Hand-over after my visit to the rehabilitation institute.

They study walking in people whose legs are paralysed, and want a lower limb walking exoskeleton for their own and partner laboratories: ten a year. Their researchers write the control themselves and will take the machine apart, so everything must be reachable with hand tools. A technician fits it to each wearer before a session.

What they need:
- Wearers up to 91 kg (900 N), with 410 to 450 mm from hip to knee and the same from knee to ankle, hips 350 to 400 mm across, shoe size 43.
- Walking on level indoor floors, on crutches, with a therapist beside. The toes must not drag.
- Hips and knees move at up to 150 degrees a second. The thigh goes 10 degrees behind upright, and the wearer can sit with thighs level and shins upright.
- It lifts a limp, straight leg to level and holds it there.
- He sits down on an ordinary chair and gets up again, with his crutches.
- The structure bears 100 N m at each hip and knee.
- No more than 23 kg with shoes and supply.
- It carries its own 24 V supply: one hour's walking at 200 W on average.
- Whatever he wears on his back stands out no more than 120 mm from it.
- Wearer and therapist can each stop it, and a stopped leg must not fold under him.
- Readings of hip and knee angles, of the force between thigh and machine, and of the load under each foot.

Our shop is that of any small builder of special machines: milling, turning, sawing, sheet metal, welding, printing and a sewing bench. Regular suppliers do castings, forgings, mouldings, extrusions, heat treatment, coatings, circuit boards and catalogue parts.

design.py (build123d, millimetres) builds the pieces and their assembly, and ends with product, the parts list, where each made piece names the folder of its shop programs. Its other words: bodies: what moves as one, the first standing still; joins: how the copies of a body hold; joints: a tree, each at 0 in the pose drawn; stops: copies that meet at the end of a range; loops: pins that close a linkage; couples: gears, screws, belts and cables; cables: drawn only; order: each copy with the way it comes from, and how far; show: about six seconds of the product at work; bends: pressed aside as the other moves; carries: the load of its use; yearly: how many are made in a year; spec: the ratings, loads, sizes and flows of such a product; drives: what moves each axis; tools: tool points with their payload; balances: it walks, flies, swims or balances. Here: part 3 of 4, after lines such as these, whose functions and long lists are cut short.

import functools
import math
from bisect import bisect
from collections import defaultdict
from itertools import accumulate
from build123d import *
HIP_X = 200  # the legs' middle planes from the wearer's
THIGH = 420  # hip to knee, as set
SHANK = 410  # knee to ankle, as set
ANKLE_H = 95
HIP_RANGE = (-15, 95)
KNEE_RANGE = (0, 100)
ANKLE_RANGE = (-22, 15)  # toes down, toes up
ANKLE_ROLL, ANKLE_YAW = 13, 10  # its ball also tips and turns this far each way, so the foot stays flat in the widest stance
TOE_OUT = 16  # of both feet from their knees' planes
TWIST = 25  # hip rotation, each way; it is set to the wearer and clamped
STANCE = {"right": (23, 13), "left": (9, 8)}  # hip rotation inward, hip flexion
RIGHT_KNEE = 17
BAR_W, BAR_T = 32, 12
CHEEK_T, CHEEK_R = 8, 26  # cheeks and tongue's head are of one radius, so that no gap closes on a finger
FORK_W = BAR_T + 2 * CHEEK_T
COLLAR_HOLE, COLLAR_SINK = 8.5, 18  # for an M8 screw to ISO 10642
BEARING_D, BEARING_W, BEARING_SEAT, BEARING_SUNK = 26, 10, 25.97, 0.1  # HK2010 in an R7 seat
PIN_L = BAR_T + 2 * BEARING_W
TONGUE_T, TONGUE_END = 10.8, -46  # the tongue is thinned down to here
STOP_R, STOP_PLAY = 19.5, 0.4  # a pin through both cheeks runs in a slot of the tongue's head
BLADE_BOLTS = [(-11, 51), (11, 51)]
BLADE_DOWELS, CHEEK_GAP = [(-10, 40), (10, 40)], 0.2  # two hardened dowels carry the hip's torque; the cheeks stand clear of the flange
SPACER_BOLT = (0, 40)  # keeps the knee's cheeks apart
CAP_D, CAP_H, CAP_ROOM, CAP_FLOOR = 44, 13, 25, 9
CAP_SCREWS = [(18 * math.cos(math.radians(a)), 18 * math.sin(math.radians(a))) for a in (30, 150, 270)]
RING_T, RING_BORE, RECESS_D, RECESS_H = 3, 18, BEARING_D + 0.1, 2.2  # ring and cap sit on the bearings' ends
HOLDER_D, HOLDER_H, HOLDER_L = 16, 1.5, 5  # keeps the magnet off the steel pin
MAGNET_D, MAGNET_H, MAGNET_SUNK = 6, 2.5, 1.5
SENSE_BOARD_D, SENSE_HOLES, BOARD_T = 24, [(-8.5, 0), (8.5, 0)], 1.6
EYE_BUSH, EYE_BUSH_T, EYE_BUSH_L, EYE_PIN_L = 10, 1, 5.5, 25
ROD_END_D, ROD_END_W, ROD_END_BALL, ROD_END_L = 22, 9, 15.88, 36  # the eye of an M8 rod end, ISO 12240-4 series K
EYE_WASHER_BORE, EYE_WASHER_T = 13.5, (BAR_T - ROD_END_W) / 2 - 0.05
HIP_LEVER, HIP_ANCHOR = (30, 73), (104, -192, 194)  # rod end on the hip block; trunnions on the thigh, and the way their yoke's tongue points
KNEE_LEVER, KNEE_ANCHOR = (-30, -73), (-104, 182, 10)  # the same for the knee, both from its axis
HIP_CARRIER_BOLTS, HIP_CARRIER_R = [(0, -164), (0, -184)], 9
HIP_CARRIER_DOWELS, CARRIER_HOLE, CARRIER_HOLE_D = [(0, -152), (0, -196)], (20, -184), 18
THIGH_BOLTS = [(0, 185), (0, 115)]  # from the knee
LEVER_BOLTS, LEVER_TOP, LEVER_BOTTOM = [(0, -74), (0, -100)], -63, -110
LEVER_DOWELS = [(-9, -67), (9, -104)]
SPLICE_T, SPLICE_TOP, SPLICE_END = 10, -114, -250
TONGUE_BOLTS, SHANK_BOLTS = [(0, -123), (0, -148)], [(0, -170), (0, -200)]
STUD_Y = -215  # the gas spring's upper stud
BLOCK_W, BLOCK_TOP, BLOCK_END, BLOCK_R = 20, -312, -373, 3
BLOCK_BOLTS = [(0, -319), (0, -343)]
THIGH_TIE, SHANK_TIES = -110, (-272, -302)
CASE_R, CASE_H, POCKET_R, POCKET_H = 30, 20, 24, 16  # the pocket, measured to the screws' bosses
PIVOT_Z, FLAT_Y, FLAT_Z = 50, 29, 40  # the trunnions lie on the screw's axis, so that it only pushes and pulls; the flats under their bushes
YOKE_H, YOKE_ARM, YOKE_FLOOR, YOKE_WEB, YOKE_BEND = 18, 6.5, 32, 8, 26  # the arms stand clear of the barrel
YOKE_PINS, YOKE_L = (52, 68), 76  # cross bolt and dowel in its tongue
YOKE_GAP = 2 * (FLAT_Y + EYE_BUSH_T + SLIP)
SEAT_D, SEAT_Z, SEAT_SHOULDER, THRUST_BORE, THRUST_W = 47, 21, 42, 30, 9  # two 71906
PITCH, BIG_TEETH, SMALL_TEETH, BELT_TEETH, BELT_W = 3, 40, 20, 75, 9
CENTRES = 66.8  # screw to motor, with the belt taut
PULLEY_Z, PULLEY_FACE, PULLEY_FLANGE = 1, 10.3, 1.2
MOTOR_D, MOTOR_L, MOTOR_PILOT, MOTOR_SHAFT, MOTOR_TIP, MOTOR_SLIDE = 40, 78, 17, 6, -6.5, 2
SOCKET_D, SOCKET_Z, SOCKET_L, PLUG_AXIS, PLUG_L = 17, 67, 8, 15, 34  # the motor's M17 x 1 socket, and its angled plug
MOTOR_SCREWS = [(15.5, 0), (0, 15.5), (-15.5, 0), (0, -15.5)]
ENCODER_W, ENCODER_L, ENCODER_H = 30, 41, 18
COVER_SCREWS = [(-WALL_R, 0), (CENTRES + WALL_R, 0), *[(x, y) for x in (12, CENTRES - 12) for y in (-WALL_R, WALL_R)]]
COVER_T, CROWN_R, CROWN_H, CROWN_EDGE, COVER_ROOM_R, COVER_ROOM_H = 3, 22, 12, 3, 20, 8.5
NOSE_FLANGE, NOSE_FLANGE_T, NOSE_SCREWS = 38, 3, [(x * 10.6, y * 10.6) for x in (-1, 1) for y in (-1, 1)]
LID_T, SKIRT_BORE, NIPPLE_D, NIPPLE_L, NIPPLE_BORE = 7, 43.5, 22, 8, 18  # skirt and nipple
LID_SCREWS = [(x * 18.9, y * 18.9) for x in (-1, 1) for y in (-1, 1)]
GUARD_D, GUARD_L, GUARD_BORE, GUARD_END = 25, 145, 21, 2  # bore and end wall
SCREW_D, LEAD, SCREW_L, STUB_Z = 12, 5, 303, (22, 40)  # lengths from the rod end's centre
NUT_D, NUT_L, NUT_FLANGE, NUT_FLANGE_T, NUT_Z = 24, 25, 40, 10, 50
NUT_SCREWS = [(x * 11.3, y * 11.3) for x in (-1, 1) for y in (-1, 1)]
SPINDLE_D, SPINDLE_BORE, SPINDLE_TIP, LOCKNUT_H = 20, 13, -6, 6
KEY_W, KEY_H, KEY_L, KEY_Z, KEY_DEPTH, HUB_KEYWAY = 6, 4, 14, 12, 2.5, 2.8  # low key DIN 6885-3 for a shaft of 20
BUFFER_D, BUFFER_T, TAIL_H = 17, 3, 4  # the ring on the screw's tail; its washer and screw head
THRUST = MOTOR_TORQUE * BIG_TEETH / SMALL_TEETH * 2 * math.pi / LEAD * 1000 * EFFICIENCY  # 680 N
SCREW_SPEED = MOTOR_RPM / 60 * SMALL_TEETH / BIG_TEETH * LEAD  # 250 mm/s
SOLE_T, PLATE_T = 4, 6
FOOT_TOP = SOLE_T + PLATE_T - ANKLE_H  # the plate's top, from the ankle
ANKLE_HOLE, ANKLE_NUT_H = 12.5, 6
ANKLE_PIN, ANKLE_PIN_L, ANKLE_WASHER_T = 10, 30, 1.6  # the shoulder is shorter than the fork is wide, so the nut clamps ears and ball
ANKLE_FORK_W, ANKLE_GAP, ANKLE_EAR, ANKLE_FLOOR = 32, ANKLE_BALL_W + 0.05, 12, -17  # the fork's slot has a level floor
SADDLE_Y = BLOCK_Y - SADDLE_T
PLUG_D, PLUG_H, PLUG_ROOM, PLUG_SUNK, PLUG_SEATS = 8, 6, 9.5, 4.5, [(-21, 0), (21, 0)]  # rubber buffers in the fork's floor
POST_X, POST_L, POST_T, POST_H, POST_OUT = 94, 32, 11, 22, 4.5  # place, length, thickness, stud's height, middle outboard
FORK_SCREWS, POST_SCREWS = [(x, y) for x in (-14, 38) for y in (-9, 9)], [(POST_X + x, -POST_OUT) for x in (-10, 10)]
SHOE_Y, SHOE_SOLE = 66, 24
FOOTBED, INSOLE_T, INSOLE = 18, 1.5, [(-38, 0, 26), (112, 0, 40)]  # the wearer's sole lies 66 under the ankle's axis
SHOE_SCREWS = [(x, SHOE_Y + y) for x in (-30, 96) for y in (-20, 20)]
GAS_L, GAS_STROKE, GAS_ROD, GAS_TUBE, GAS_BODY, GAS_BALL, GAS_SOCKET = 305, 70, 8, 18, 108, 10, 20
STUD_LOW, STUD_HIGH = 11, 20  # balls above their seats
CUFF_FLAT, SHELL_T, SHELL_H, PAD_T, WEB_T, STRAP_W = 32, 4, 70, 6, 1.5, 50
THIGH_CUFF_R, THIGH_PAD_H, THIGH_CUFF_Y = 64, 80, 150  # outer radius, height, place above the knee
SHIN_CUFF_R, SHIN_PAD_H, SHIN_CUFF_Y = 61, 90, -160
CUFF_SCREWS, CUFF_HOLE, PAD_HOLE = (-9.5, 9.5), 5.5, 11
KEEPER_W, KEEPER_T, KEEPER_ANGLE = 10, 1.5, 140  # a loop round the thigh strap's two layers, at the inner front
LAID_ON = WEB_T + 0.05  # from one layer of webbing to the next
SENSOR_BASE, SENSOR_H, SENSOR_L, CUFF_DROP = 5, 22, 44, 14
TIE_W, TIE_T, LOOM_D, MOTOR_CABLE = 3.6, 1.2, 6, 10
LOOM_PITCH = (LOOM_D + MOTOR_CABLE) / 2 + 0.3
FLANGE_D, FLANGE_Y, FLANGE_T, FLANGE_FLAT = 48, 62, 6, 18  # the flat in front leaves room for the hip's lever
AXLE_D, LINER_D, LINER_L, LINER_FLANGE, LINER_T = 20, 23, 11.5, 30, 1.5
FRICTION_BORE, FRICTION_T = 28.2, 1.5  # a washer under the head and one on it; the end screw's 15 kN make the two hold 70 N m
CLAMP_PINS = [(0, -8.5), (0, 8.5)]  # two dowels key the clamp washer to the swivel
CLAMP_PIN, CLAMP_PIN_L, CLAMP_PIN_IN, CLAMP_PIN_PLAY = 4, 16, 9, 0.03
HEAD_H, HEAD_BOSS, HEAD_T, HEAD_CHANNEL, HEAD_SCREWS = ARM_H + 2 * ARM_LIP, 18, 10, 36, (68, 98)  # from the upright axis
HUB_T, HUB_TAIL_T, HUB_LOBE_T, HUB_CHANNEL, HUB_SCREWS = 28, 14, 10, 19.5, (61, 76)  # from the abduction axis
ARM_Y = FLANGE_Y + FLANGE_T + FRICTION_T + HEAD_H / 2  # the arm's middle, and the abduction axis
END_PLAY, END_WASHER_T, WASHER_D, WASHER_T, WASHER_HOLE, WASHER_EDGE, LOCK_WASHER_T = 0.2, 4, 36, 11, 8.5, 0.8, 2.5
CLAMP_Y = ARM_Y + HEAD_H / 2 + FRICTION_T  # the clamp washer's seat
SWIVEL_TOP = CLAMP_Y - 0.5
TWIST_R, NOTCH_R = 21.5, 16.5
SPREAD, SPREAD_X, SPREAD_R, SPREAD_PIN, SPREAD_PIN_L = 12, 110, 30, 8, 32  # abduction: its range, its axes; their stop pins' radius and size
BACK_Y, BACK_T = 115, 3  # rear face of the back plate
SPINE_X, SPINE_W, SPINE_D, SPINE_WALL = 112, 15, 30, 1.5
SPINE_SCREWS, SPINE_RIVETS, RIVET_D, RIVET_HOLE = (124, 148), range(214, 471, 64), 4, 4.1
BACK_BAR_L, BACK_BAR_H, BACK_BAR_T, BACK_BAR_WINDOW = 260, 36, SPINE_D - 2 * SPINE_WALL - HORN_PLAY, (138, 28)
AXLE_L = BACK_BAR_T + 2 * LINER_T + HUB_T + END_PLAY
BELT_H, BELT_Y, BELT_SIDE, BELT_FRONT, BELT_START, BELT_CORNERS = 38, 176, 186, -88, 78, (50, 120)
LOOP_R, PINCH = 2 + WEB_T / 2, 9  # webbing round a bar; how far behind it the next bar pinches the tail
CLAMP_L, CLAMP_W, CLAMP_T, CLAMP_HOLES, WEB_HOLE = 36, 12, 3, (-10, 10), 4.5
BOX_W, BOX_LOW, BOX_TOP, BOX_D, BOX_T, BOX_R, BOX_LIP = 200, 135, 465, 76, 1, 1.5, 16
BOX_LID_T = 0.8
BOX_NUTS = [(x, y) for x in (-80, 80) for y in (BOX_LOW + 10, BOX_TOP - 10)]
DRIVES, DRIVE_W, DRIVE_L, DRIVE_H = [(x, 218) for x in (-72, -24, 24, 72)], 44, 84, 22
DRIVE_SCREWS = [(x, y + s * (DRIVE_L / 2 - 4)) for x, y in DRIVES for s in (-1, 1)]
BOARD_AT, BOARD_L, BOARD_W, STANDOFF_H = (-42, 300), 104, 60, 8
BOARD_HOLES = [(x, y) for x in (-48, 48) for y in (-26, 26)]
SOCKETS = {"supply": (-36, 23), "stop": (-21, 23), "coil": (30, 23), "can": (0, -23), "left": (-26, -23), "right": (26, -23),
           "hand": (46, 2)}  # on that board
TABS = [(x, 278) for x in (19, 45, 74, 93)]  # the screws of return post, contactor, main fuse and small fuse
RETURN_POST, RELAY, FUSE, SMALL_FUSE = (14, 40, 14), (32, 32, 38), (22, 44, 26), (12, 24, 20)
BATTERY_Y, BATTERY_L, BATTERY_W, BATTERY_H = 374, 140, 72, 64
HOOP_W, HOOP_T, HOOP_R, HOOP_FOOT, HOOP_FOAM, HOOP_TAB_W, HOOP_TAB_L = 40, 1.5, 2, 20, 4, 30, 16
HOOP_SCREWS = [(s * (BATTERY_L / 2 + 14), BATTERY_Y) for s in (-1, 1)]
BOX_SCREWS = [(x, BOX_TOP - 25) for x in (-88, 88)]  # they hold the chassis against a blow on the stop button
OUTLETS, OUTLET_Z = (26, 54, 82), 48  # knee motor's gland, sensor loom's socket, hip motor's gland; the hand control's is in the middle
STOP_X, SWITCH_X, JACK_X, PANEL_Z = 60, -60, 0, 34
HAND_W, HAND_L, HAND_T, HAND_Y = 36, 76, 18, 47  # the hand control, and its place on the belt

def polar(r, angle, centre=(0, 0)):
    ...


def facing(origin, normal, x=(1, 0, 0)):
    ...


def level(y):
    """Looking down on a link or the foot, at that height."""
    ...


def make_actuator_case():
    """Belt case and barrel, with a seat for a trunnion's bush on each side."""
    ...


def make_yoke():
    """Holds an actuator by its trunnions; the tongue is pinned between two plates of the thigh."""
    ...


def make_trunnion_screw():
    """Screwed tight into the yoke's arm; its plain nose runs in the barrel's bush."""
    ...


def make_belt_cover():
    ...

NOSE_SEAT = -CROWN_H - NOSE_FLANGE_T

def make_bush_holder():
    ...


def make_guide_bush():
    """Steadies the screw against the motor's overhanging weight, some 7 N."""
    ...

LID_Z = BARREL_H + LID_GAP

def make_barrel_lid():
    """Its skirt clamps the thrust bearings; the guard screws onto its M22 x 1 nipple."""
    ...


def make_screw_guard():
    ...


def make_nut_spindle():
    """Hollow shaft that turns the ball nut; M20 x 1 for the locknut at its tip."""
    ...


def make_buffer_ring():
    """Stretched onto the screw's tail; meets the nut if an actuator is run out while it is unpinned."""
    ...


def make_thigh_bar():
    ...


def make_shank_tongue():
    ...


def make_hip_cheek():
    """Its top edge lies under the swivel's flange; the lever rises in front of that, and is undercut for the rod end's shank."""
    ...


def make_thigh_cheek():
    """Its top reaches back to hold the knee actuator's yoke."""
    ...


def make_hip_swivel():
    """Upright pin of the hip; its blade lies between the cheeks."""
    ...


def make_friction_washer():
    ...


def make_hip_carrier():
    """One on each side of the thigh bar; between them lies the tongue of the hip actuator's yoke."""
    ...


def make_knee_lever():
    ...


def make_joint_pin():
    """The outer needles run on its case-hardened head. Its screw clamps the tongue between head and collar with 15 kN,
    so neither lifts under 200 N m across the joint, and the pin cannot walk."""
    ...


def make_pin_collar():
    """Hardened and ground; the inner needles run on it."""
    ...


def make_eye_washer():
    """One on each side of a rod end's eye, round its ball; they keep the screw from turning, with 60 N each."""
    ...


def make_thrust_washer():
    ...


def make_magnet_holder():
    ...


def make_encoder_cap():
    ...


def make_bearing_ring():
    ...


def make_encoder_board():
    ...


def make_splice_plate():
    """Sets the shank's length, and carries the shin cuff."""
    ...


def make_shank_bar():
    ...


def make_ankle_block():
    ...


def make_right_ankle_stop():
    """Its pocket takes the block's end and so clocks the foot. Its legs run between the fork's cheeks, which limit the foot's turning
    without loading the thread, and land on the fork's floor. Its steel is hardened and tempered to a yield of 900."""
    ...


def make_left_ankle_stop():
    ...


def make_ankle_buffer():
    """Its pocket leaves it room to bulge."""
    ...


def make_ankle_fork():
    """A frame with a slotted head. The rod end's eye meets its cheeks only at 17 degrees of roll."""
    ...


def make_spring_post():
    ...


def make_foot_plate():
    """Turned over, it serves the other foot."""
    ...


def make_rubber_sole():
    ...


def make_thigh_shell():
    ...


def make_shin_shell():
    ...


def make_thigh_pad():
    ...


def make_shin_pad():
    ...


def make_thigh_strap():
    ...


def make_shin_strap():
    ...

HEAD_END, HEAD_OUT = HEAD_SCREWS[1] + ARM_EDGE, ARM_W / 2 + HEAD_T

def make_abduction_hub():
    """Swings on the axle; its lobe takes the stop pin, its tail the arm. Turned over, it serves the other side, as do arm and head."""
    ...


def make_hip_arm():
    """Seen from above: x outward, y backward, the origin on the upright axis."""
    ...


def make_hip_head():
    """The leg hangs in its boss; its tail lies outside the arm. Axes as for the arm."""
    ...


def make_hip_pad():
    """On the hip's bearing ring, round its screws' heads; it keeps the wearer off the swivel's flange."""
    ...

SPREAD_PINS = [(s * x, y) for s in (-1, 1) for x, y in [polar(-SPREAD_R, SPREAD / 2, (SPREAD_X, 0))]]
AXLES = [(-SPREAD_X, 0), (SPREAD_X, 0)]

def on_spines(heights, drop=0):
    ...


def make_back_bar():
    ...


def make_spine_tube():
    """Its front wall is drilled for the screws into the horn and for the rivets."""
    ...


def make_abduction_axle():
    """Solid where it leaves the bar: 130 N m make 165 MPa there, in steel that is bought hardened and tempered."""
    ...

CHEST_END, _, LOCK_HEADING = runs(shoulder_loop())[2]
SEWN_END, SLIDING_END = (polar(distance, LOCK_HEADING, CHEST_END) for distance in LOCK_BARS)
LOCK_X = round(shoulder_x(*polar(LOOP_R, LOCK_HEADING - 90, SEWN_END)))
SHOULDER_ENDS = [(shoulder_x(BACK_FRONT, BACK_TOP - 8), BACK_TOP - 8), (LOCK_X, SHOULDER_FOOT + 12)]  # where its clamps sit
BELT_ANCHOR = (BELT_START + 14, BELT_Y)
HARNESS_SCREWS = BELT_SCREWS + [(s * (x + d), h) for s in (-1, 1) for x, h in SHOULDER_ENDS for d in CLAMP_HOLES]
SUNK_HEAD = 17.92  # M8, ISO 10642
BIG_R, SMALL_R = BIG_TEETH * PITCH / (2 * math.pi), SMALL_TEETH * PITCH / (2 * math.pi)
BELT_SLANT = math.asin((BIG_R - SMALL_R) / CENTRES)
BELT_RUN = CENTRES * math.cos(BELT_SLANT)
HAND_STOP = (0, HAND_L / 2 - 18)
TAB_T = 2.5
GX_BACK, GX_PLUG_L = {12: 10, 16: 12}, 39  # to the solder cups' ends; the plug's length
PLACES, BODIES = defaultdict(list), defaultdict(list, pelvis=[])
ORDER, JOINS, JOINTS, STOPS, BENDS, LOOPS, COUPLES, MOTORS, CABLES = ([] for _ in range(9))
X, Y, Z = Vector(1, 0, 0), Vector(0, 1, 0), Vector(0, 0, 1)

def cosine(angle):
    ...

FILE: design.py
LEG_H = THIGH * cosine(STANCE["right"][1]) + SHANK * cosine(RIGHT_KNEE - STANCE["right"][1])
HIP_Z = ANKLE_H + LEG_H
LEFT_LEAN = math.degrees(math.acos((LEG_H - THIGH * cosine(STANCE["left"][1])) / SHANK))  # both feet stand on the floor
KNEES = {"right": RIGHT_KNEE, "left": STANCE["left"][1] + LEFT_LEAN}
BACK = Location(Plane((0, BACK_Y, HIP_Z), -X, Y))
HAND = Location(Plane((BELT_SIDE + WEB_T / 2, HAND_Y, HIP_Z + BELT_Y), Y, X))  # on the belt, under the wearer's left hand


def at(place, point=(0, 0, 0)):
    return (place * Pos(*point)).position


def along(place, way):
    return at(place, way) - at(place)


def face(s):
    """Turns a part's z toward side s."""
    return Rot(0, 90 - 90 * s, 0)


def copy(piece, place, body):
    PLACES[piece].append(place)
    BODIES[body].append(f"{piece}-{len(PLACES[piece])}")
    return BODIES[body][-1]


class Bench:
    """The steps of one group that is built aside."""

    def __init__(self, name, body):
        self.name, self.body, self.steps = name, body, []

    def step(self, copies, way, travel=60, **words):
        self.steps.append({"put": copies, **({"from": way, "travel": travel} if self.steps and not words else words)})
        return copies

    def put(self, piece, place, way=Z, travel=60, body=None, **words):
        return self.step([copy(piece, place, body or self.body)], along(place, way), travel, **words)[0]

    def unit(self, parts, way=Z, travel=60):
        """Parts (piece, place, body) that go in together."""
        return self.step([copy(*part) for part in parts], along(parts[0][1], way), travel)

    def several(self, piece, place, points, travel=40, body=None):
        return self.unit([(piece, place * Pos(*p), body or self.body) for p in points], Z, travel)

    def take(self, other, way, travel):
        ORDER.append({"group": other.name, "steps": other.steps})
        self.step(["@" + other.name], way, travel)

    def bolts(self, place, points, out, grip, length, body=None, d=6):
        """Locknuts toward side out; grip is (under the heads, under the nuts) from the middle plane."""
        self.unit([(f"Screw M{d}x{length}", place * Pos(*p, -out * grip[0]) * face(-out), body or self.body) for p in points], Z, length + 5)
        self.unit([(f"Locknut M{d}", place * Pos(*p, out * grip[1]) * face(out), body or self.body) for p in points], Z, 20)


def cross_bolt(bench, place, body):
    """A fitted shoulder screw through two plates and what lies between them; its nut is toward z."""
    bench.put("Shoulder screw 8x25", place * Pos(0, 0, EYE_PIN_L - FORK_W / 2) * face(-1), Z, 45, body)
    bench.put("Locknut M6", place * Pos(0, 0, FORK_W / 2), Z, 15, body)


def join(how, first, *others):
    JOINS.extend([first, other, how] for other in others)


def joint(name, kind, on, moves, place, axis, **words):
    JOINTS.append({"name": name, "type": kind, "on": on, "moves": moves, "at": at(place), "axis": along(place, axis), **words})


def anchored(link, anchor):
    """On the trunnions' axis, x along the yoke's tongue."""
    return link * Pos(*anchor[:2]) * Rot(0, 0, anchor[2])


def lever_arms(lever, anchor, ends):
    """How far the screw passes from the joint's axis, in m, at each degree of the range."""
    eyes = [Vector(lever).rotate(Axis.Z, -angle) for angle in range(ends[0], ends[1] + 1)]
    return [eye.cross((Vector(anchor[:2]) - eye).normalized()).length / 1000 for eye in eyes]


def build_yoke(name, trunnions, body):
    bench = Bench(f"{name} yoke", body)
    join("press", bench.put("Yoke", trunnions), bench.put("Stop pin 6x28", trunnions * Pos(YOKE_PINS[1], 0, -FORK_W / 2), Z, 30))
    return bench


def fit_actuator(bench, name, thigh, trunnions, lever, lever_place, arms, out):
    """Builds one actuator, and pins it between its yoke on the thigh and a lever."""
    case_body, screw_body, nut_body, rotor_body = (f"{name} {part}" for part in ("actuator", "screw", "nut", "rotor"))
    span, across = at(trunnions) - at(lever_place), along(trunnions, Z)
    reach, axis = span.length, span.normalized()
    frame = Location(Plane(at(trunnions), across.cross(axis), axis)) * Pos(0, 0, -PIVOT_Z)
    tip, motor = frame * Pos(0, 0, PIVOT_Z - reach), frame * Pos(CENTRES, 0, 0)
    big = frame * Rot(0, 0, 90 - math.degrees(BELT_SLANT) + 180 / BIG_TEETH)  # the pulleys' grooves meet the belt's teeth
    small = motor * Rot(0, 0, 90 - math.degrees(BELT_SLANT + ((PITCH / 2 - BELT_RUN) % PITCH) / SMALL_R))

    core = Bench(f"{name} spindle", nut_body)
    spindle = core.put("Nut spindle", big)
    rings = [core.unit([("Thrust bearing inner ring", place, nut_body), ("Thrust bearing outer ring", place, case_body)], -Z, 50)
             for place in (frame * Pos(0, 0, SEAT_Z + k * THRUST_W) for k in (1, 0))]
    key = core.put("Key", big * Pos(SPINDLE_D / 2 - KEY_DEPTH, 0, KEY_Z) * Rot(0, 90, 0), Z, 15)
    nut, screw = core.unit([("Ball nut", big * Pos(0, 0, NUT_Z), nut_body), ("Ball screw", tip, screw_body)], Z, SCREW_L)
    core.several("Cap screw M4x16", big * Pos(0, 0, NUT_Z + NUT_FLANGE_T), NUT_SCREWS, 20)
    join("press", screw, core.put("Buffer ring", tip * Pos(0, 0, SCREW_L - BUFFER_T), Z, 10, screw_body))
    core.put("Large washer M5", tip * Pos(0, 0, SCREW_L), Z, 10, screw_body)
    core.put("Screw M5x10", tip * Pos(0, 0, SCREW_L + 1), Z, 15, screw_body)

    nose = Bench(f"{name} nose", case_body)
    join("press", nose.put("Bush holder", frame), nose.put("Guide bush", frame * Pos(0, 0, -COVER_ROOM_H), Z, 25))
    lid = Bench(f"{name} cover", case_body)
    lid.put("Belt cover", frame)
    lid.take(nose, -axis, 15)
    lid.several("Screw M3x6", frame * Pos(0, 0, NOSE_SEAT) * face(-1), NOSE_SCREWS, 15)

    unit = Bench(f"{name} drive", case_body)
    case = unit.put("Actuator case", frame)
    join("press", case, *[unit.put("Eye bush", trunnions * face(s) * Pos(0, 0, FLAT_Y), Z, 10) for s in (-1, 1)])
    unit.take(core, axis, SCREW_L)
    wheel = unit.put("Large pulley", big, -Z, SCREW_L, nut_body)
    unit.put("Spindle locknut", big * Pos(0, 0, PULLEY_Z - LOCKNUT_H), -Z, SCREW_L, nut_body)
    unit.put("Barrel lid", frame * Pos(0, 0, LID_Z), Z, 190)
    unit.several("Screw M3x12", frame * Pos(0, 0, LID_Z + LID_T), LID_SCREWS, 20)
    unit.put("Screw guard", frame * Pos(0, 0, LID_Z + LID_T), Z, 150)
    seated = motor * Pos(0, 0, CASE_H) * Rot(0, 0, -90 * out)  # its socket looks toward the other leg
    stator, rotor, _ = unit.unit([("Motor stator", seated, case_body), ("Motor rotor", small * Pos(0, 0, CASE_H), rotor_body),
                                  ("Motor encoder", seated, case_body)], Z, 60)
    unit.several("Screw M3x10", motor * Pos(0, 0, POCKET_H) * face(-1), MOTOR_SCREWS, 30)
    hub = small * Pos(0, 0, MOTOR_TIP)
    pinion, _ = unit.unit([("Small pulley", hub, rotor_body), ("Small pulley set screws", hub, rotor_body)], -Z, 30)
    # The endless belt goes on together with both pulleys, and the motor is slid outward to tighten it
    belt = unit.put("Timing belt", frame * Pos(0, 0, PULLEY_Z + PULLEY_FLANGE + PULLEY_FACE / 2), in_place="wound")
    unit.take(lid, -axis, SCREW_L)
    unit.several("Screw M3x10", frame * Pos(0, 0, -COVER_T) * Rot(180, 0, 0), COVER_SCREWS, 20)
    unit.put("Jam nut M8", tip * Pos(0, 0, ROD_END_L), -Z, 25, screw_body)
    unit.unit([("Rod end body", tip * face(-1), screw_body), ("Rod end ball", tip, lever)], Z, 25)
    for s in (-1, 1):
        unit.put("Eye washer", lever_place * face(s) * Pos(0, 0, BAR_T / 2 - EYE_WASHER_T), Z, 10, lever)
    join("press", spindle, key, *[inner for inner, _ in rings])

    bench.take(unit, along(frame, X), 120)
    for s in (-1, 1):
        bench.put("Trunnion screw", trunnions * face(s) * Pos(0, 0, YOKE_GAP / 2 + YOKE_ARM), Z, 20, thigh)
    cross_bolt(bench, lever_place * face(out), lever)
    bench.put("Motor plug", seated * Location(facing((MOTOR_D / 2, 0, SOCKET_Z), X, -out * Y)), Z, 12, case_body)
    tail = PIVOT_Z - reach + SCREW_L
    joint(f"{name} swing", "hinge", thigh, case_body, trunnions, Z)
    joint(f"{name} stroke", "slide", case_body, screw_body, frame, Z,
          range=[NUT_Z + NUT_FLANGE_T + BUFFER_T - tail, LID_Z + LID_T + GUARD_L - GUARD_END - TAIL_H - tail])
    joint(f"{name} nut", "hinge", case_body, nut_body, frame, Z)
    joint(f"{name} rotor", "hinge", case_body, rotor_body, motor, Z)
    # Between its two washers the rod end's eye cannot tip, so it works as a plain pin
    LOOPS.append({"between": [screw_body, lever], "at": at(lever_place), "axis": across})
    COUPLES.append({"follows": f"{name} nut", "drive": f"{name} stroke", "ratio": -360 / LEAD, "between": [nut, screw], "unit": True})
    COUPLES.append({"follows": f"{name} rotor", "drive": f"{name} nut", "between": [pinion, wheel], "belt": belt})
    # The torques are those at the bent stop, where the load is greatest, and the speed is the least. At peak the hip gives 48 N m at
    # -15 degrees, 66 straight, 108 at 60 and 90 at 90; the knee 67 straight, 108 at 55 and 90 at 90. Rated is half of that.
    # The wearer sits on a stool up to 300 wide, which passes between the knee drives, and rises from it on his crutches too.
    MOTORS.append({"joint": name, "by": [stator, rotor], "rated": int(THRUST * arms[-1]), "peak": int(2 * THRUST * arms[-1]),
                   "speed": int(math.degrees(SCREW_SPEED / 1000 / max(arms))), "brake": True})
    return seated


def fit_pivot(bench, name, place, fork, cheeks, tongue_body, bar, out):
    """Pin, bearings, stop pin, ring and encoder of a hip or knee; gives the stop pin and the ring."""
    sides = inside, outside = place * face(-out), place * face(out)
    bench.unit([("Thrust washer", side * Pos(0, 0, TONGUE_T / 2), tongue_body) for side in sides], X, 50)
    pin = bench.put("Joint pin", outside, Z, 45, tongue_body)
    join("press", bar, pin)
    bench.put("Pin collar", inside, Z, 20, tongue_body)
    bench.put("Countersunk screw M8x16", inside * Pos(0, 0, (PIN_L - COLLAR_SINK + SUNK_HEAD) / 2), Z, 25, tongue_body)
    for side, cheek in zip(sides, cheeks):
        seat_place = side * Pos(0, 0, BAR_T / 2 + BEARING_SUNK)
        _, cup = bench.unit([("Joint bearing inner ring", seat_place, tongue_body), ("Joint bearing outer ring", seat_place, fork)], Z, 20)
        join("press", cheek, cup)
    stop = bench.put("Stop pin 6x28", outside * Pos(0, STOP_R, -FORK_W / 2), Z, 35, fork)
    join("press", stop, *cheeks)
    holder = bench.put("Magnet holder", outside * Pos(0, 0, PIN_L / 2), Z, 10, tongue_body)
    join("glue", holder, pin, bench.put("Encoder magnet", outside * Pos(0, 0, PIN_L / 2 + HOLDER_H - MAGNET_SUNK), Z, 10, tongue_body))
    ring = bench.put("Bearing ring", inside * Pos(0, 0, FORK_W / 2), Z, 20, fork)
    bench.several("Screw M3x10", inside * Pos(0, 0, FORK_W / 2 + RING_T), CAP_SCREWS, 15, fork)
    cap, seat_place = Bench(f"{name} encoder", fork), outside * Pos(0, 0, FORK_W / 2)
    cap.put("Encoder cap", seat_place)
    board = seat_place * Pos(0, 0, CAP_FLOOR) * face(-1)
    cap.put("Encoder board", board, Z, 20)
    cap.several("Cap screw M2x5", board * Pos(0, 0, BOARD_T), SENSE_HOLES, 15)
    bench.take(cap, along(outside, Z), 20)
    bench.several("Screw M3x20", seat_place * Pos(0, 0, CAP_H), CAP_SCREWS, 25, fork)
    return stop, ring

def fit_cuff(bench, part, link, seat_point, out, body, fastening, keepers=()):
    place = link * Location(Plane(seat_point, -X, -out * Y))
    shell = bench.put(f"{part} shell", place, Y, 30, body)
    bench.unit([("Screw M5x12", place * Pos(x, SHELL_T, 0) * Rot(-90, 0, 0), body) for x in CUFF_SCREWS], Z, 20)
    join("glue", shell, bench.put(f"{part} pad", place, body=body, in_place="opened"))
    loops = [bench.put("Strap keeper", place * spot, X, 10, body) for spot in keepers]
    strap = bench.put(f"{part} strap", place, body=body, in_place="threaded")  # its hook tape is not drawn
    join(fastening, shell, strap)
    join("sew", strap, *loops)


def on_plate(foot, out, x, y, z=0):
    """Upright on the foot plate, x forward and y inboard."""
    return foot * Pos(x, FOOT_TOP + z, -out * y) * Rot(-90, 0, 0)


def foot_screws(bench, foot, out, points, body):
    bench.unit([("Screw M5x14", on_plate(foot, out, x, y, -PLATE_T) * face(-1), body) for x, y in points], Z, 20)


def build_foot(side, foot, out):
    bench = Bench(f"{side} footplate", f"{side} foot")
    top, flat = foot * Pos(0, FOOT_TOP, 0), Location(Plane((0, 0, 0), X, out * Y))
    plate = bench.put("Foot plate", top * Pos(0, -PLATE_T / 2, 0) * flat)
    join("glue", plate, bench.put("Rubber sole", top * Pos(0, -PLATE_T - SOLE_T / 2, 0) * flat, -out * Z, 10))
    fork = bench.put("Ankle fork", foot, Y, 20)
    buffers = bench.several("Ankle buffer", foot * Location(level(ANKLE_FLOOR - PLUG_SUNK)), PLUG_SEATS, 40)
    join("glue", fork, *buffers)
    foot_screws(bench, foot, out, FORK_SCREWS, bench.body)
    bench.put("Spring post", top * Pos(POST_X, 0, out * POST_OUT), Y, 20)
    foot_screws(bench, foot, out, POST_SCREWS, bench.body)
    return bench, buffers


def build_leg(robot, side, out):
    """out is 1 on the right, where a link's z points outward, and -1 on the left."""
    arm_body, block_body, thigh_body, shank_body, foot_body = (f"{side} {part}" for part in ("hip arm", "hip block", "thigh", "shank", "foot"))
    (twist, flex), bend = STANCE[side], KNEES[side]
    hip = Location(Plane((-out * HIP_X, 0, HIP_Z), -Y, -X))
    block = hip * Rot(0, out * twist, 0)
    thigh = block * Rot(0, 0, flex)
    knee = thigh * Pos(0, -THIGH, 0)
    shank = knee * Rot(0, 0, -bend)
    ankle = shank * Pos(0, -SHANK, 0)
    foot = Location(Plane(at(ankle), -Y, -X))
    beside = lambda s: Pos(0, 0, s * (BAR_T + CHEEK_T) / 2)
    fork_grip = FORK_W / 2, FORK_W / 2
    hip_yoke, knee_yoke = anchored(thigh, HIP_ANCHOR), anchored(knee, KNEE_ANCHOR)

    leg = Bench(f"{side} leg", thigh_body)
    knee_cheeks = [leg.put("Thigh cheek", knee * beside(-out))]
    leg.take(build_yoke(f"{side} knee", knee_yoke, thigh_body), along(knee, out * Z), 20)
    leg.put("Knee spacer", knee * Pos(*SPACER_BOLT, -BAR_T / 2), out * Z, 20)
    thigh_bar = leg.put("Thigh bar", thigh, out * Z, 20)
    knee_cheeks.append(leg.put("Thigh cheek", knee * beside(out), out * Z, 20))
    leg.bolts(knee, [SPACER_BOLT], out, fork_grip, 40)
    cross_bolt(leg, knee_yoke * Pos(YOKE_PINS[0], 0) * face(out), thigh_body)
    leg.put("Cuff sensor", knee * Pos(0, THIGH_CUFF_Y, -out * FORK_W / 2) * face(-out), Z, 20)
    leg.bolts(knee, THIGH_BOLTS, -out, (FORK_W / 2, FORK_W / 2 + SENSOR_BASE), 45)
    join("press", thigh_bar, *leg.several("Stop pin 6x28", thigh * Pos(0, 0, -FORK_W / 2), HIP_CARRIER_DOWELS, 30))
    leg.put("Hip carrier", thigh * beside(-out), -out * Z, 20)
    leg.take(build_yoke(f"{side} hip", hip_yoke, thigh_body), along(thigh, out * Z), 20)
    leg.put("Hip carrier", thigh * beside(out), out * Z, 20)
    leg.bolts(thigh, HIP_CARRIER_BOLTS, out, fork_grip, 40)
    cross_bolt(leg, hip_yoke * Pos(YOKE_PINS[0], 0) * face(out), thigh_body)

    top, upright = Bench(f"{side} hip fork", block_body), lambda y: block * Pos(0, y, 0) * Rot(-90, 0, 0)
    swivel = top.put("Hip swivel", block)
    join("press", swivel, *top.several("Stop pin 6x28", block * Pos(0, 0, -FORK_W / 2), BLADE_DOWELS, 30),
         *top.several("Clamp pin 4x16", upright(SWIVEL_TOP - CLAMP_PIN_IN), CLAMP_PINS, 15))
    hip_cheeks = [top.put("Hip cheek", block * beside(s), s * Z, 30) for s in (-out, out)]
    top.bolts(block, BLADE_BOLTS, out, fork_grip, 40)
    top.put("Friction washer", upright(FLANGE_Y + FLANGE_T), Z, 40)
    leg.take(top, along(block, Y), 70)
    hip_stop, ring = fit_pivot(leg, f"{side} hip", block, block_body, hip_cheeks, thigh_body, thigh_bar, out)
    join("glue", ring, leg.put("Hip pad", block * face(-out) * Pos(0, 0, FORK_W / 2 + RING_T), Z, 10, block_body))

    low = Bench(f"{side} lower leg", shank_body)
    shank_tongue = low.put("Shank tongue", shank)
    join("press", shank_tongue, *low.several("Dowel 5x28", shank * Pos(0, 0, -FORK_W / 2), LEVER_DOWELS, 30))
    for s in (-1, 1):
        low.put("Knee lever", shank * beside(s), s * Z, 20)
    low.bolts(shank, LEVER_BOLTS, out, fork_grip, 40)
    low.put("Splice plate", shank * face(out) * Pos(0, 0, -BAR_T / 2), -Z, 20)
    splice_screws = lambda points: low.unit([("Screw M6x20", shank * Pos(*p, out * BAR_T / 2) * face(out), shank_body) for p in points], Z, 25)
    splice_screws(TONGUE_BOLTS)
    shank_bar = low.put("Shank bar", shank, out * Z, 20)
    splice_screws(SHANK_BOLTS)
    low.put("Ankle block", shank, -Y, 40)
    low.bolts(shank, BLOCK_BOLTS, out, (BLOCK_W / 2,) * 2, 30)
    clocked = ankle * Rot(0, -out * TOE_OUT, 0)
    ankle_stop = low.put(f"{side.title()} ankle stop", clocked, -Y, 10)
    stud = Bench(f"{side} ankle eye", shank_body)
    stud.unit([("Ankle rod end body", clocked * Location(level(0)) * face(-1), shank_body), ("Ankle rod end ball", foot * Location(level(0)), foot_body)])
    stud.put("Jam nut M12x1.25", clocked * Location(level(SADDLE_Y - ANKLE_NUT_H)), Z, 35)
    low.take(stud, along(shank, -Y), 30)
    leg.take(low, along(knee, -Y), 70)
    knee_stop, _ = fit_pivot(leg, f"{side} knee", knee, thigh_body, knee_cheeks, shank_body, shank_tongue, out)

    hip_motor = fit_actuator(leg, f"{side} hip", thigh_body, hip_yoke, block_body, block * Pos(*HIP_LEVER),
                             lever_arms(HIP_LEVER, HIP_ANCHOR, HIP_RANGE), out)
    knee_motor = fit_actuator(leg, f"{side} knee", thigh_body, knee_yoke, shank_body, shank * Pos(*KNEE_LEVER),
                              lever_arms(KNEE_LEVER, KNEE_ANCHOR, KNEE_RANGE), out)

    footplate, buffers = build_foot(side, foot, out)
    leg.take(footplate, -Z, 50)
    ear = foot * face(out) * Pos(0, 0, ANKLE_FORK_W / 2)
    leg.put("Shoulder screw 10x30", ear * Pos(0, 0, ANKLE_PIN_L - ANKLE_FORK_W) * face(-1), Z, 50, foot_body)
    leg.put("Washer M8", ear, Z, 20, foot_body)
    leg.put("Locknut M8", ear * Pos(0, 0, ANKLE_WASHER_T), Z, 20, foot_body)
    shoe = leg.put("Shoe", on_plate(foot, out, 0, SHOE_Y), Z, 30, foot_body)
    foot_screws(leg, foot, out, SHOE_SCREWS, foot_body)
    join("glue", shoe, leg.put("Foot force sensor", on_plate(foot, out, 0, SHOE_Y, FOOTBED), body=foot_body, in_place="threaded"))
    lower_seat = foot * Pos(POST_X, FOOT_TOP + POST_H, out * (POST_OUT + POST_T / 2)) * face(out)
    upper_seat = shank * Pos(0, STUD_Y, out * BAR_T / 2) * face(out)
    lower, upper = at(lower_seat, (0, 0, STUD_LOW)), at(upper_seat, (0, 0, STUD_HIGH))
    socket = lambda ball, other, seat_place: Location(Plane(ball, other - ball, (other - ball).cross(along(seat_place, Z)).cross(other - ball)))
    tube = socket(lower, upper, lower_seat)
    tube_body, rod_body = f"{side} spring tube", f"{side} spring rod"
    leg.put("Gas spring short stud", lower_seat, Z, 15, foot_body)
    leg.put("Gas spring long stud", upper_seat, Z, 15, shank_body)
    leg.unit([("Gas spring tube", tube, tube_body), ("Gas spring socket", tube, tube_body),
              ("Gas spring rod", socket(upper, lower, upper_seat), rod_body)], Z, 30)
    for piece, bar, link, y, body in (("Long cable tie", thigh_bar, thigh, THIGH_TIE, thigh_body),
                                      *[("Cable tie", shank_bar, shank, y, shank_body) for y in SHANK_TIES]):
        join("tie", bar, leg.put(piece, link * Location(Plane((0, y, 0), -X, -out * Y)), body=body, in_place="tied"))
    keeper = Pos(-CUFF_FLAT / 2, THIGH_CUFF_R) * Rot(0, 0, KEEPER_ANGLE) * Pos(THIGH_CUFF_R - SHELL_T + LAID_ON - 0.1, 0)
    fit_cuff(leg, "Thigh", knee, (0, THIGH_CUFF_Y - CUFF_DROP, -out * (FORK_W / 2 + SENSOR_BASE + SENSOR_H)), out, thigh_body, "tie", [keeper])
    fit_cuff(leg, "Shin", shank, (0, SHIN_CUFF_Y, -out * (BAR_T / 2 + SPLICE_T)), out, shank_body, "glue")

    # The arm, on its axle in the back bar, and the leg under it
    arm, axle = Bench(f"{side} arm", arm_body), BACK * Pos(out * SPREAD_X, ARM_Y, SPINE_WALL)
    post, middle = Pos(-out * HIP_X, 0, HIP_Z + ARM_Y), axle * Pos(0, 0, BACK_BAR_T + LINER_T + HUB_T / 2)
    hub_place, arm_place = middle * Pos(0, 0, -HUB_T / 2) * Rot(0, 0, 90 - 90 * out), Location(Plane(at(post), -out * X, -out * Z))
    hub = arm.put("Abduction hub", hub_place)
    join("press", hub, *[arm.put("Flanged bush", middle * face(s) * Pos(0, 0, HUB_T / 2), Z, 20) for s in (-1, 1)])
    arm.put("Hip arm", arm_place, -Y, 20)
    arm.several("Cap screw M8x30", hub_place * Pos(0, 0, HUB_T), [(x, 0) for x in HUB_SCREWS], 35)
    boss = Bench(f"{side} head", arm_body)
    head = boss.put("Hip head", arm_place)
    twist_pin = boss.put("Stop pin 6x20", hip * Pos(-TWIST_R, FLANGE_Y + 1, 0) * Rot(-90, 0, 0), -Z, 25)
    join("press", head, twist_pin)
    arm.take(boss, -out * X, 20)
    arm.several("Cap screw M6x20", arm_place * Location(Plane.YZ.offset(HEAD_OUT)), [(y, 0) for y in HEAD_SCREWS], 25)
    robot.take(arm, Y, 45)
    robot.put("End washer", axle * Pos(0, 0, AXLE_L), Z, 10)
    robot.put("Cap screw M8x20", axle * Pos(0, 0, AXLE_L + END_WASHER_T), Z, 25)
    robot.take(leg, -Z, 60)
    friction = robot.put("Friction washer", upright(CLAMP_Y - FRICTION_T), Z, 15, block_body)
    robot.put("Clamp washer", upright(CLAMP_Y), Z, 15, block_body)
    robot.put("Lock washer M8", upright(CLAMP_Y + WASHER_T), Z, 10, block_body)
    robot.put("Cap screw M8x30", upright(CLAMP_Y + WASHER_T + LOCK_WASHER_T), Z, 30, block_body)

    up, length = along(foot.inverse() * shank, Y), (upper - lower).length
    pitch, roll = math.degrees(math.atan2(up.X, up.Y)), math.degrees(math.asin(up.Z))  # of the shank on the level foot
    yaw = out * (TOE_OUT - twist)  # brings the stop's legs to the middle of the fork
    first = len(JOINTS) - 8
    joint(f"{side} abduction", "hinge", "pelvis", arm_body, middle, out * Z, range=[0, SPREAD], holds_by="hand")
    joint(f"{side} rotation", "hinge", arm_body, block_body, post, out * Z, range=[-TWIST - twist, TWIST - twist], holds_by=[friction, head])
    joint(f"{side} hip", "hinge", block_body, thigh_body, block, Z, range=[end - flex for end in HIP_RANGE])
    joint(f"{side} knee", "hinge", thigh_body, shank_body, knee, -Z, range=[end - bend for end in KNEE_RANGE])
    joint(f"{side} ankle", "ball", shank_body, foot_body, foot, Z, holds_by="load",
          range={"tilt": [yaw - ANKLE_YAW, yaw + ANKLE_YAW], "lean": [roll - ANKLE_ROLL, roll + ANKLE_ROLL],
                 "turn": [end - pitch for end in ANKLE_RANGE]})
    joint(f"{side} spring socket", "ball", foot_body, tube_body, tube, Z)
    joint(f"{side} spring", "slide", tube_body, rod_body, tube, X, range=[GAS_L - GAS_STROKE - length, GAS_L - length])
    JOINTS[first:] = JOINTS[first + 8:] + JOINTS[first:first + 8]
    LOOPS.append({"between": [rod_body, shank_body], "at": upper, "type": "ball"})
    STOPS.extend({"joint": f"{side} abduction", "at": end, "between": [hub, SPREAD_STOPS[out]]} for end in (0, SPREAD))
    STOPS.extend({"joint": f"{side} rotation", "at": end - twist, "between": [swivel, twist_pin]} for end in (-TWIST, TWIST))
    STOPS.extend({"joint": f"{side} hip", "at": end - flex, "between": [thigh_bar, hip_stop]} for end in HIP_RANGE)
    STOPS.extend({"joint": f"{side} knee", "at": end - bend, "between": [shank_tongue, knee_stop]} for end in KNEE_RANGE)
    STOPS.extend({"joint": f"{side} ankle.turn", "at": end - pitch, "between": [ankle_stop, buffer]} for end, buffer in zip(ANKLE_RANGE, buffers))
    BENDS.extend([buffer, ankle_stop] for buffer in buffers)
    return dict(hip=hip, block=block, thigh=thigh, knee=knee, shank=shank, foot=foot, pitch=pitch, yaw=yaw, hip_motor=hip_motor,
                knee_motor=knee_motor)


def build_back(robot):
    bar_place, floor = BACK * Pos(0, ARM_Y, SPINE_WALL), BACK * Pos(0, 0, BOX_T)
    bar = robot.put("Back bar", bar_place)
    join("press", bar, *robot.unit([("Abduction axle", bar_place * Pos(*p), "pelvis") for p in AXLES], -Z, 60))
    pins = robot.several("Stop pin 8x32", bar_place * Pos(0, 0, BACK_BAR_T + LINER_T + HUB_LOBE_T - SPREAD_PIN_L), SPREAD_PINS, 25)
    join("press", bar, *pins)
    SPREAD_STOPS.update(zip((-1, 1), pins))
    tubes = robot.unit([("Spine tube", BACK * Pos(*p), "pelvis") for p in on_spines([0])], Y, 60)
    plate, front = robot.put("Back plate", BACK, -Z, 20), BACK * Pos(0, 0, -BACK_T) * face(-1)
    for piece in (bar, plate):
        join("glue", piece, *tubes)
    robot.several("Screw M4x12", front, on_spines(SPINE_SCREWS), 20)
    robot.several("Blind rivet", front, on_spines(SPINE_RIVETS), 20)

    box = Bench("back box", "pelvis")
    chassis = box.put("Box chassis", BACK)
    join("press", chassis, *box.several("Clinch nut M3", BACK * Pos(0, 0, BOX_D - BOX_T) * face(-1), BOX_NUTS, 5))
    bottom, top = BACK * Pos(0, BOX_LOW, OUTLET_Z) * Rot(90, 0, 0), BACK * Pos(0, BOX_TOP, PANEL_Z) * Rot(-90, 0, 0)
    glands, sockets = ([(s * x, 0) for x in outlets for s in (-1, 1)] for outlets in (OUTLETS[::2], OUTLETS[1:2]))
    drawn_for = Pos(0, 0, -2)  # the sockets' nuts stand 2 above their origins
    for p in sockets:
        box.put("Loom socket", bottom * Pos(*p, -BOX_T), -Z, 30)
    box.several("Loom socket nut", bottom * drawn_for, sockets, 15)
    for gland, nut, points in (("Motor cable gland", "Motor gland nut", glands), ("Cable gland", "Gland nut", [(0, 0)])):
        box.several(gland, bottom, points, 15)
        box.several(nut, bottom * Pos(0, 0, -BOX_T) * face(-1), points, 15)
    box.several("Loom plug", bottom * Pos(0, 0, 1 - BOX_T), sockets, 15)
    box.put("Main switch", top * Pos(SWITCH_X, 0), -Z, 35)
    box.put("Panel nut", top * Pos(SWITCH_X, 0), Z, 30)
    box.put("Charge socket", top * Pos(JACK_X, 0, -BOX_T), -Z, 15)
    box.put("Charge socket nut", top * Pos(JACK_X, 0) * drawn_for, Z, 15)
    box.unit([(piece, top * Pos(STOP_X, 0), "pelvis") for piece in ("Stop button", "Stop button head")], Z, 20)
    box.put("Stop button nut", top * Pos(STOP_X, 0, 2 - BOX_T), -Z, 20)
    box.put("Stop button contacts", top * Pos(STOP_X, 0), -Z, 10)
    robot.take(box, Y, 30)
    robot.several("Screw M3x4", floor, BOX_SCREWS, 90)
    robot.several("Servo drive", floor, DRIVES, 90)
    for piece, point in zip(("Return post", "Contactor", "Fuse holder", "Small fuse holder"), TABS):
        robot.put(piece, floor * Pos(*point), Z, 90)
    robot.several("Screw M3x6", floor * Pos(0, 0, TAB_T), DRIVE_SCREWS + TABS, 90)
    board = floor * Pos(*BOARD_AT)
    robot.several("Standoff", board, BOARD_HOLES, 90)
    robot.put("Controller board", board * Pos(0, 0, STANDOFF_H), Z, 90)
    robot.several("Screw M3x6", board * Pos(0, 0, STANDOFF_H + BOARD_T), BOARD_HOLES, 90)
    robot.put("Battery", floor * Pos(0, BATTERY_Y), Z, 90)
    hoop = Bench("battery clamp", "pelvis")
    join("glue", hoop.put("Battery hoop", floor * Pos(0, BATTERY_Y)),
         hoop.put("Battery cushion", floor * Pos(0, BATTERY_Y, BATTERY_H + HOOP_FOAM), -Z, 80))
    robot.take(hoop, Y, 90)
    robot.several("Screw M3x5", floor * Pos(0, 0, HOOP_T), HOOP_SCREWS, 90)
    robot.put("Box lid", BACK, Z, 90)
    robot.several("Screw M3x6", BACK * Pos(0, 0, BOX_D + BOX_LID_T), BOX_NUTS, 10)
    return plate


def build_harness(robot, plate):
    front, waist = BACK * Pos(0, 0, -BACK_T - WEB_T) * face(-1), Pos(0, 0, HIP_Z + BELT_Y)
    join("glue", plate, robot.put("Back pad", BACK * Pos(0, 0, -BACK_T), -Z, 20))
    buckle = waist * Pos(0, BELT_FRONT - LOOP_R, 0) * Rot(90, 0, 0)
    belt = Bench("waist belt", "pelvis")
    belt.unit([("Buckle socket", buckle, "pelvis"), ("Buckle plug", buckle, "pelvis")])
    # The buckle is captive in the loops of both halves, and each is pulled tight by its tail
    _, left_half = (belt.put("Belt half", waist * face(s), in_place="threaded") for s in (-1, 1))
    robot.take(belt, -Y, 10)
    down, outward = (Vector(0, *polar(1, LOCK_HEADING - angle)) for angle in (0, 90))
    for s, side in ((1, "Left"), (-1, "Right")):
        strap = Bench(f"{side.lower()} shoulder", "pelvis")
        lock = strap.put("Ladder lock", Pos(0, 0, HIP_Z) * Location(Plane(Vector(s * LOCK_X, *SEWN_END) + LOOP_R * outward, down, outward)))
        join("sew", lock, strap.put(f"{side} shoulder strap", Pos(0, 0, HIP_Z), in_place="threaded"))
        join("tie", lock, strap.put("Adjusting strap", Pos(s * LOCK_X, 0, HIP_Z), in_place="threaded"))
        robot.take(strap, -Y, 10)
    clamps = [front * Pos(s * x, y) * Rot(0, 0, angle) for s in (-1, 1) for (x, y), angle in zip([*SHOULDER_ENDS, BELT_ANCHOR], (0, 0, 90))]
    robot.unit([("Strap clamp", place, "pelvis") for place in clamps], Z, 5)
    robot.several("Screw M4x8", front * Pos(0, 0, CLAMP_T), HARNESS_SCREWS, 10)
    control, _ = robot.unit([("Hand control", HAND, "pelvis"), ("Hand stop button", HAND * Pos(*HAND_STOP, HAND_T), "pelvis")], Y, 45)
    join("clamp", control, left_half)


SPREAD_STOPS = {}
ROBOT = Bench("robot", "pelvis")
BACK_PLATE = build_back(ROBOT)
LEGS = {side: build_leg(ROBOT, side, out) for side, out in (("right", 1), ("left", -1))}
build_harness(ROBOT, BACK_PLATE)
SERVICE_PLUG = LEGS["left"]["hip_motor"] * Location(Plane((26, 16, 104), z_dir=(0.7, 0.2, 0.7)))
ROBOT.put("Service plug", SERVICE_PLUG, body="left hip actuator")
ORDER.extend(ROBOT.steps)


# ======== Cables
# Rails
#   24 V, 50 A (100 A for 10 s), 10 mm2: battery, 50 A fuse, contactor; back by the return post. From contactor and post each of the
#     four servo drives (12 A, 25 A briefly) has its own pair of 4 mm2; it also feeds its motor's brake.
#   24 V, 2 A, 0.5 mm2: from the main fuse by the 2 A fuse beside it and the main switch to the controller board.
#   29.4 V, 3 A, 0.75 mm2: from the charging socket to the pack's own charge port.
#   5 V, 0.5 A: the controller's converter; encoders, cuff sensors, insoles, hand control. 3.3 V, 0.1 A: microcontroller, CAN, tilt sensor.
# Stop: two channels, each through the button on the box and the one on the hand control. The first feeds the contactor's coil, the second
#   the drives' enable inputs; the controller reads both, and the drives report their supply, so a welded contact is found.
#   The brakes then close, and the coil comes on again only with the hand control's start key.
# Each motor, with its brake, Hall sensors and encoder: its own drive, by one shielded hybrid cable of 10 (1.5 mm2) with an M17 plug.
# Hip and knee encoders, cuff sensor and insole of a leg: that leg's socket on the controller, by the 8-core sensor loom and its branches.
# Stop button, hand control and contactor coil: their sockets on the controller. Drives: its socket for CAN and enable, in a chain.
# The looms are drawn for the lengths as set; the 30 to 40 of slack that each link needs for its longest is left out
def lead(d, points, finish="black rubber"):
    """A cable through (body, frame, point, heading)."""
    CABLES.append({"d": d, "finish": finish, "through": [[body, at(frame, point), along(frame, Vector(way).normalized())]
                                                         for body, frame, point, way in points]})


def boxed(*points):
    return [("pelvis", BACK, point, way) for point, way in points]


DRIVE_TOP, BOARD_TOP = BOX_T + DRIVE_H + 6, BOX_T + STANDOFF_H + BOARD_T


def socket_at(name):
    return BOARD_AT[0] + SOCKETS[name][0], BOARD_AT[1] + SOCKETS[name][1], BOARD_TOP


def wire_leg(side, out):
    leg, looms = LEGS[side], []
    via = lambda body, frame: lambda x, y, inboard, *way: (f"{side} {body}", leg[frame], (x, y, -out * inboard), (way[0], way[1], -out * way[2]))
    arm, block, thigh = via("hip arm", "hip"), via("hip block", "block"), via("thigh", "thigh")
    knee, shank, foot = via("thigh", "knee"), via("shank", "shank"), via("foot", "foot")
    lying, tied = BAR_T / 2 + LOOM_D / 2 + 0.1, BAR_T / 2 + MOTOR_CABLE / 2 + 0.1
    for k, x in zip((-1, 0, 1), OUTLETS):  # knee motor, sensors, hip motor: under the arm, and in a slack loop behind the hip
        u = k * LOOM_PITCH
        looms.append([*boxed(((out * x, BOX_LOW + 12, OUTLET_Z), -Y), ((out * x, ARM_Y - 8, OUTLET_Z), -Y),
                             ((out * (x + 36), 34 + 1.4 * u, OUTLET_Z), (out, -0.3, 0))),
                      arm(u - 146, 10 + u, 40 - u, 0.3, -1, -0.5), block(u - 105, u - 42, 22, 1, -0.6, 0), thigh(u - 36, u - 44, 16, 1, -0.3, 0),
                      thigh(u, THIGH_TIE + 8, tied, 0, -1, 0), thigh(u, THIGH_TIE - 8, tied, 0, -1, 0)])
    knee_loom, sensor_loom, hip_loom = looms
    for name, loom, x, away in (("hip", hip_loom, DRIVES[3][0], [thigh(16, -165, 27, 0.3, -1, 0.3), thigh(70, -222, 34, 1, -0.4, 0)]),
                                ("knee", knee_loom, DRIVES[2][0], [thigh(-24, -160, 24, -0.7, -1, 0.4), thigh(-76, -190, 34, -1, -0.3, 0)])):
        motor = lambda x, y, z, *way: (f"{side} {name} actuator", leg[f"{name}_motor"], (x, out * y, z), (way[0], out * way[1], way[2]))
        lead(5, [*boxed(((out * x, DRIVES[0][1] - DRIVE_L / 2 + 14, DRIVE_TOP), Z)), loom[0]])  # its cores, out of the jacket
        lead(MOTOR_CABLE, [*loom, *away, motor(MOTOR_D / 2 + PLUG_AXIS, -PLUG_L, SOCKET_Z, 0, 1, 0)])
        lead(2, [motor(ENCODER_L - ENCODER_W / 2, 5, MOTOR_L + 7, 1, 0, 0), motor(31, 16, MOTOR_L + 4, -0.3, 1, -0.5),
                 motor(17, 25, MOTOR_L - 4, -1, 0, -0.3), motor(7, 18.7, MOTOR_L - 6, -0.4, -1, 0)], "red plastic")  # the encoder's lead
    x, y, z = socket_at(side)
    hip_branch, cuff_branch, knee_branch = sensor_loom[3], knee(-22, 172, 22, 0, -1, 0), knee(-14, 100, 21, 0.4, -1, 0)
    splice = shank(-10, BLOCK_TOP - 18, 19, 0, -1, 0)
    outlet = lambda rise: ((out * OUTLETS[1], BOX_LOW + BOX_T + rise, OUTLET_Z), -Y)
    lead(4, boxed(((x, y, z), Z), (((x + out * OUTLETS[1]) / 2, y - 50, OUTLET_Z + 4), (out * OUTLETS[1] - x, -90, 0)), outlet(GX_BACK[16])))
    lead(LOOM_D, [*boxed(outlet(-1 - GX_PLUG_L)), *sensor_loom[2:4]])
    lead(LOOM_D, [*sensor_loom[3:], thigh(-4, -165, 22, -0.1, -1, 0), thigh(-16, -210, 22, -0.3, -1, 0), cuff_branch])
    lead(LOOM_D, [cuff_branch, knee_branch])
    lead(LOOM_D, [knee_branch, knee(4, 36, 26, 0, -1, 0.1), shank(2, -40, 25, 0, -1, -0.1), shank(-18, -92, 23, -0.4, -1, -0.3),
                  shank(-23, -128, 8, 0, -1, 0), shank(-23, SPLICE_END + 2, 8, 0, -1, 0),
                  shank(-7, SHANK_TIES[0], lying, 0.2, -1, 0), shank(-7, SHANK_TIES[1], lying, 0, -1, 0.05), splice])
    notch = -FORK_W / 2 - 4
    lead(3, [hip_branch, block(-70, 8, 0, 1, 0.3, -0.6), block(-16, 40, notch - 10, 1, 0, 0), block(0, 24, notch, 0, -1, 0),
             block(0, 9, notch, 0, -1, 0)])
    lead(3, [knee_branch, knee(-33, 66, 0, 0, -0.5, -1), knee(-16, 42, notch - 10, 1, -0.4, 0), knee(0, 24, notch, 0, -1, 0),
             knee(0, 9, notch, 0, -1, 0)])
    lead(3, [cuff_branch, knee(-26, 150, 28, 0, -1, 0.3), knee(-15, 138, 30, 1, 0, 0)])
    lead(3, [splice, shank(-28, BLOCK_END + 8, 20, -0.6, -0.6, 0.5), foot(-36, 36, 38, 0.2, -0.6, 1), foot(-30, 10, 44, 0, -1, 0),
             foot(-30, FOOT_TOP + FOOTBED + INSOLE_T, 44, 0, -1, 0)])  # over the shoe's collar to the insole


def wire_box():
    red, black, grey = "red plastic", "black plastic", "grey plastic"
    stud = lambda place, size: lambda i, j: (place[0] + i * size[0] / 4, place[1] + 6 + size[1] / 2 + j * size[1] / 4, BOX_T + size[2] + 8)
    post, relay, fuse, small_fuse = map(stud, TABS, (RETURN_POST, RELAY, FUSE, SMALL_FUSE))
    pole = lambda x, z: (x, BATTERY_Y - BATTERY_W / 2, z)
    switch = lambda d: (SWITCH_X + d, BOX_TOP - BOX_T - 26, PANEL_Z)
    feed = lambda k, d: (DRIVES[k][0] + d, DRIVES[k][1] + DRIVE_L / 2 - 14, DRIVE_TOP)
    shifted = lambda p, d: (p[0] + d, p[1], p[2])

    def arch(d, start, end, height, finish):
        middle = (Vector(start) + Vector(end)) / 2
        lead(d, boxed((start, Z), ((middle.X, middle.Y, height), (end[0] - start[0], end[1] - start[1], 0)), (end, -Z)), finish)

    lead(6, boxed((pole(62, 56), -Y), (fuse(-1, 1), -Z)), red)
    lead(6, boxed((pole(22, 44), -Y), (post(1, 1), -Z)), black)
    arch(6, fuse(1, -1), relay(-1, 1), 66, red)
    for k in range(4):
        arch(4, relay(-1, -1), feed(k, -12), 69 - 2 * k, red)
        arch(4, post(1 if k > 1 else -1, -1), feed(k, -4), 57 - 2 * k, black)
    for k in range(3):  # CAN and enable go on from drive to drive
        arch(3, feed(k, 13), feed(k + 1, 7), 44, grey)
    arch(3, socket_at("can"), feed(0, 7), 42, grey)
    arch(3, fuse(1, 1), small_fuse(1, -1), 48, red)
    lead(1.6, boxed((small_fuse(1, 1), Z), ((95, 335, 50), Y), ((92, 400, 62), Y), ((40, 418, 64), -X), ((-25, 418, 50), (-1, 0, -0.5)),
                    (switch(8), Y)), red)
    lead(1.6, boxed((switch(-8), -Y), ((-82, 400, 30), -Y), ((-80, 340, 30), -Y), (shifted(socket_at("supply"), -1.2), -Z)), red)
    arch(1.6, post(-1, 1), shifted(socket_at("supply"), 1.2), 40, black)
    for k in (-3, -1, 1, 3):  # two cores for each of the stop button's channels
        lead(1.6, boxed(((STOP_X - 10, BOX_TOP - 40, PANEL_Z + 4.5 * k), -X), ((-40, 418, 14 + k), -X), ((-77 + k, 395, 14 + k), -Y),
                        ((-77 + k, 342, 22 + k), -Y), (shifted(socket_at("stop"), 1.25 * k), -Z)), "yellow plastic")
    for s, finish in ((-1, red), (1, black)):
        arch(1.6, shifted(socket_at("coil"), 1.2 * s), relay(1, s), 58 + 2 * s, finish)
        lead(2, boxed(((JACK_X + 2 * s, BOX_TOP - BOX_T - GX_BACK[12], PANEL_Z), -Y), ((2 * s, BATTERY_Y + BATTERY_W / 2, PANEL_Z), -Y)), finish)
    # The hand control's lead is coiled, so that it reaches a crutch's grip; it is drawn plain
    gland = ((0, BOX_LOW + 12, OUTLET_Z), -Y)
    lead(4, boxed((socket_at("hand"), Z), ((2, 270, 62), -Y), gland))
    lead(5, [*boxed(gland, ((0, BOX_LOW - 26, OUTLET_Z), -Y), ((-12, 82, 76), (-0.6, 0, 1)), ((-90, 118, 92), (-1, 0.5, 0)),
                    ((-180, 150, 30), (-0.6, 0, -1))),
             ("pelvis", HAND, (HAND_W / 2, 12 - HAND_L / 2, HAND_T / 2), -X)])


wire_box()
for side, out in (("right", 1), ("left", -1)):
    wire_leg(side, out)
TEST_LEAD = [((ENCODER_L - ENCODER_W / 2, 5, MOTOR_L + 7), X), ((38, 17, MOTOR_L + 7), Y), ((25, 31, MOTOR_L + 8), -X),
             ((14, 21, MOTOR_L + 14), (0.2, -1, 0.8))]  # of the left hip's encoder
lead(3, [*[("left hip actuator", LEGS["left"]["hip_motor"], *point) for point in TEST_LEAD], ("left hip actuator", SERVICE_PLUG, (0, 0, 0), Z)],
     "red plastic")


def copies(piece, name):
    return [place * piece for place in PLACES[name]]


if __name__ == "__main__":
    assembly = Compound(children=[
        *copies(make_actuator_case(), "Actuator case"),  # Actuator case
        *copies(make_yoke(), "Yoke"),  # Yoke
        *copies(make_trunnion_screw(), "Trunnion screw"),  # Trunnion screw
        *copies(make_belt_cover(), "Belt cover"),  # Belt cover
        *copies(make_bush_holder(), "Bush holder"),  # Bush holder
        *copies(make_guide_bush(), "Guide bush"),  # Guide bush
        *copies(make_barrel_lid(), "Barrel lid"),  # Barrel lid
        *copies(make_screw_guard(), "Screw guard"),  # Screw guard
        *copies(make_nut_spindle(), "Nut spindle"),  # Nut spindle
        *copies(make_buffer_ring(), "Buffer ring"),  # Buffer ring
        *copies(make_thigh_bar(), "Thigh bar"),  # Thigh bar
        *copies(make_shank_tongue(), "Shank tongue"),  # Shank tongue
        *copies(make_hip_cheek(), "Hip cheek"),  # Hip cheek
        *copies(make_thigh_cheek(), "Thigh cheek"),  # Thigh cheek
        *copies(make_hip_swivel(), "Hip swivel"),  # Hip swivel
        *copies(make_friction_washer(), "Friction washer"),  # Friction washer
        *copies(make_hip_carrier(), "Hip carrier"),  # Hip carrier
        *copies(make_knee_lever(), "Knee lever"),  # Knee lever
        *copies(make_joint_pin(), "Joint pin"),  # Joint pin
        *copies(make_pin_collar(), "Pin collar"),  # Pin collar
        *copies(make_eye_washer(), "Eye washer"),  # Eye washer
        *copies(make_thrust_washer(), "Thrust washer"),  # Thrust washer
        *copies(make_magnet_holder(), "Magnet holder"),  # Magnet holder
        *copies(make_encoder_cap(), "Encoder cap"),  # Encoder cap
        *copies(make_bearing_ring(), "Bearing ring"),  # Bearing ring
        *copies(make_encoder_board(), "Encoder board"),  # Encoder board
        *copies(make_splice_plate(), "Splice plate"),  # Splice plate
        *copies(make_shank_bar(), "Shank bar"),  # Shank bar
        *copies(make_ankle_block(), "Ankle block"),  # Ankle block
        *copies(make_right_ankle_stop(), "Right ankle stop"),  # Right ankle stop
        *copies(make_left_ankle_stop(), "Left ankle stop"),  # Left ankle stop
        *copies(make_ankle_buffer(), "Ankle buffer"),  # Ankle buffer
        *copies(make_ankle_fork(), "Ankle fork"),  # Ankle fork
        *copies(make_spring_post(), "Spring post"),  # Spring post

        *copies(make_foot_plate(), "Foot plate"),  # Foot plate
        *copies(make_rubber_sole(), "Rubber sole"),  # Rubber sole
        *copies(make_thigh_shell(), "Thigh shell"),  # Thigh shell
        *copies(make_shin_shell(), "Shin shell"),  # Shin shell
        *copies(make_thigh_pad(), "Thigh pad"),  # Thigh pad
        *copies(make_shin_pad(), "Shin pad"),  # Shin pad
        *copies(make_thigh_strap(), "Thigh strap"),  # Thigh strap
        *copies(make_shin_strap(), "Shin strap"),  # Shin strap
        *copies(make_abduction_hub(), "Abduction hub"),  # Abduction hub
        *copies(make_hip_arm(), "Hip arm"),  # Hip arm
        *copies(make_hip_head(), "Hip head"),  # Hip head
        *copies(make_hip_pad(), "Hip pad"),  # Hip pad
        *copies(make_back_bar(), "Back bar"),  # Back bar
        *copies(make_spine_tube(), "Spine tube"),  # Spine tube
        *copies(make_abduction_axle(), "Abduction axle"),  # Abduction axle
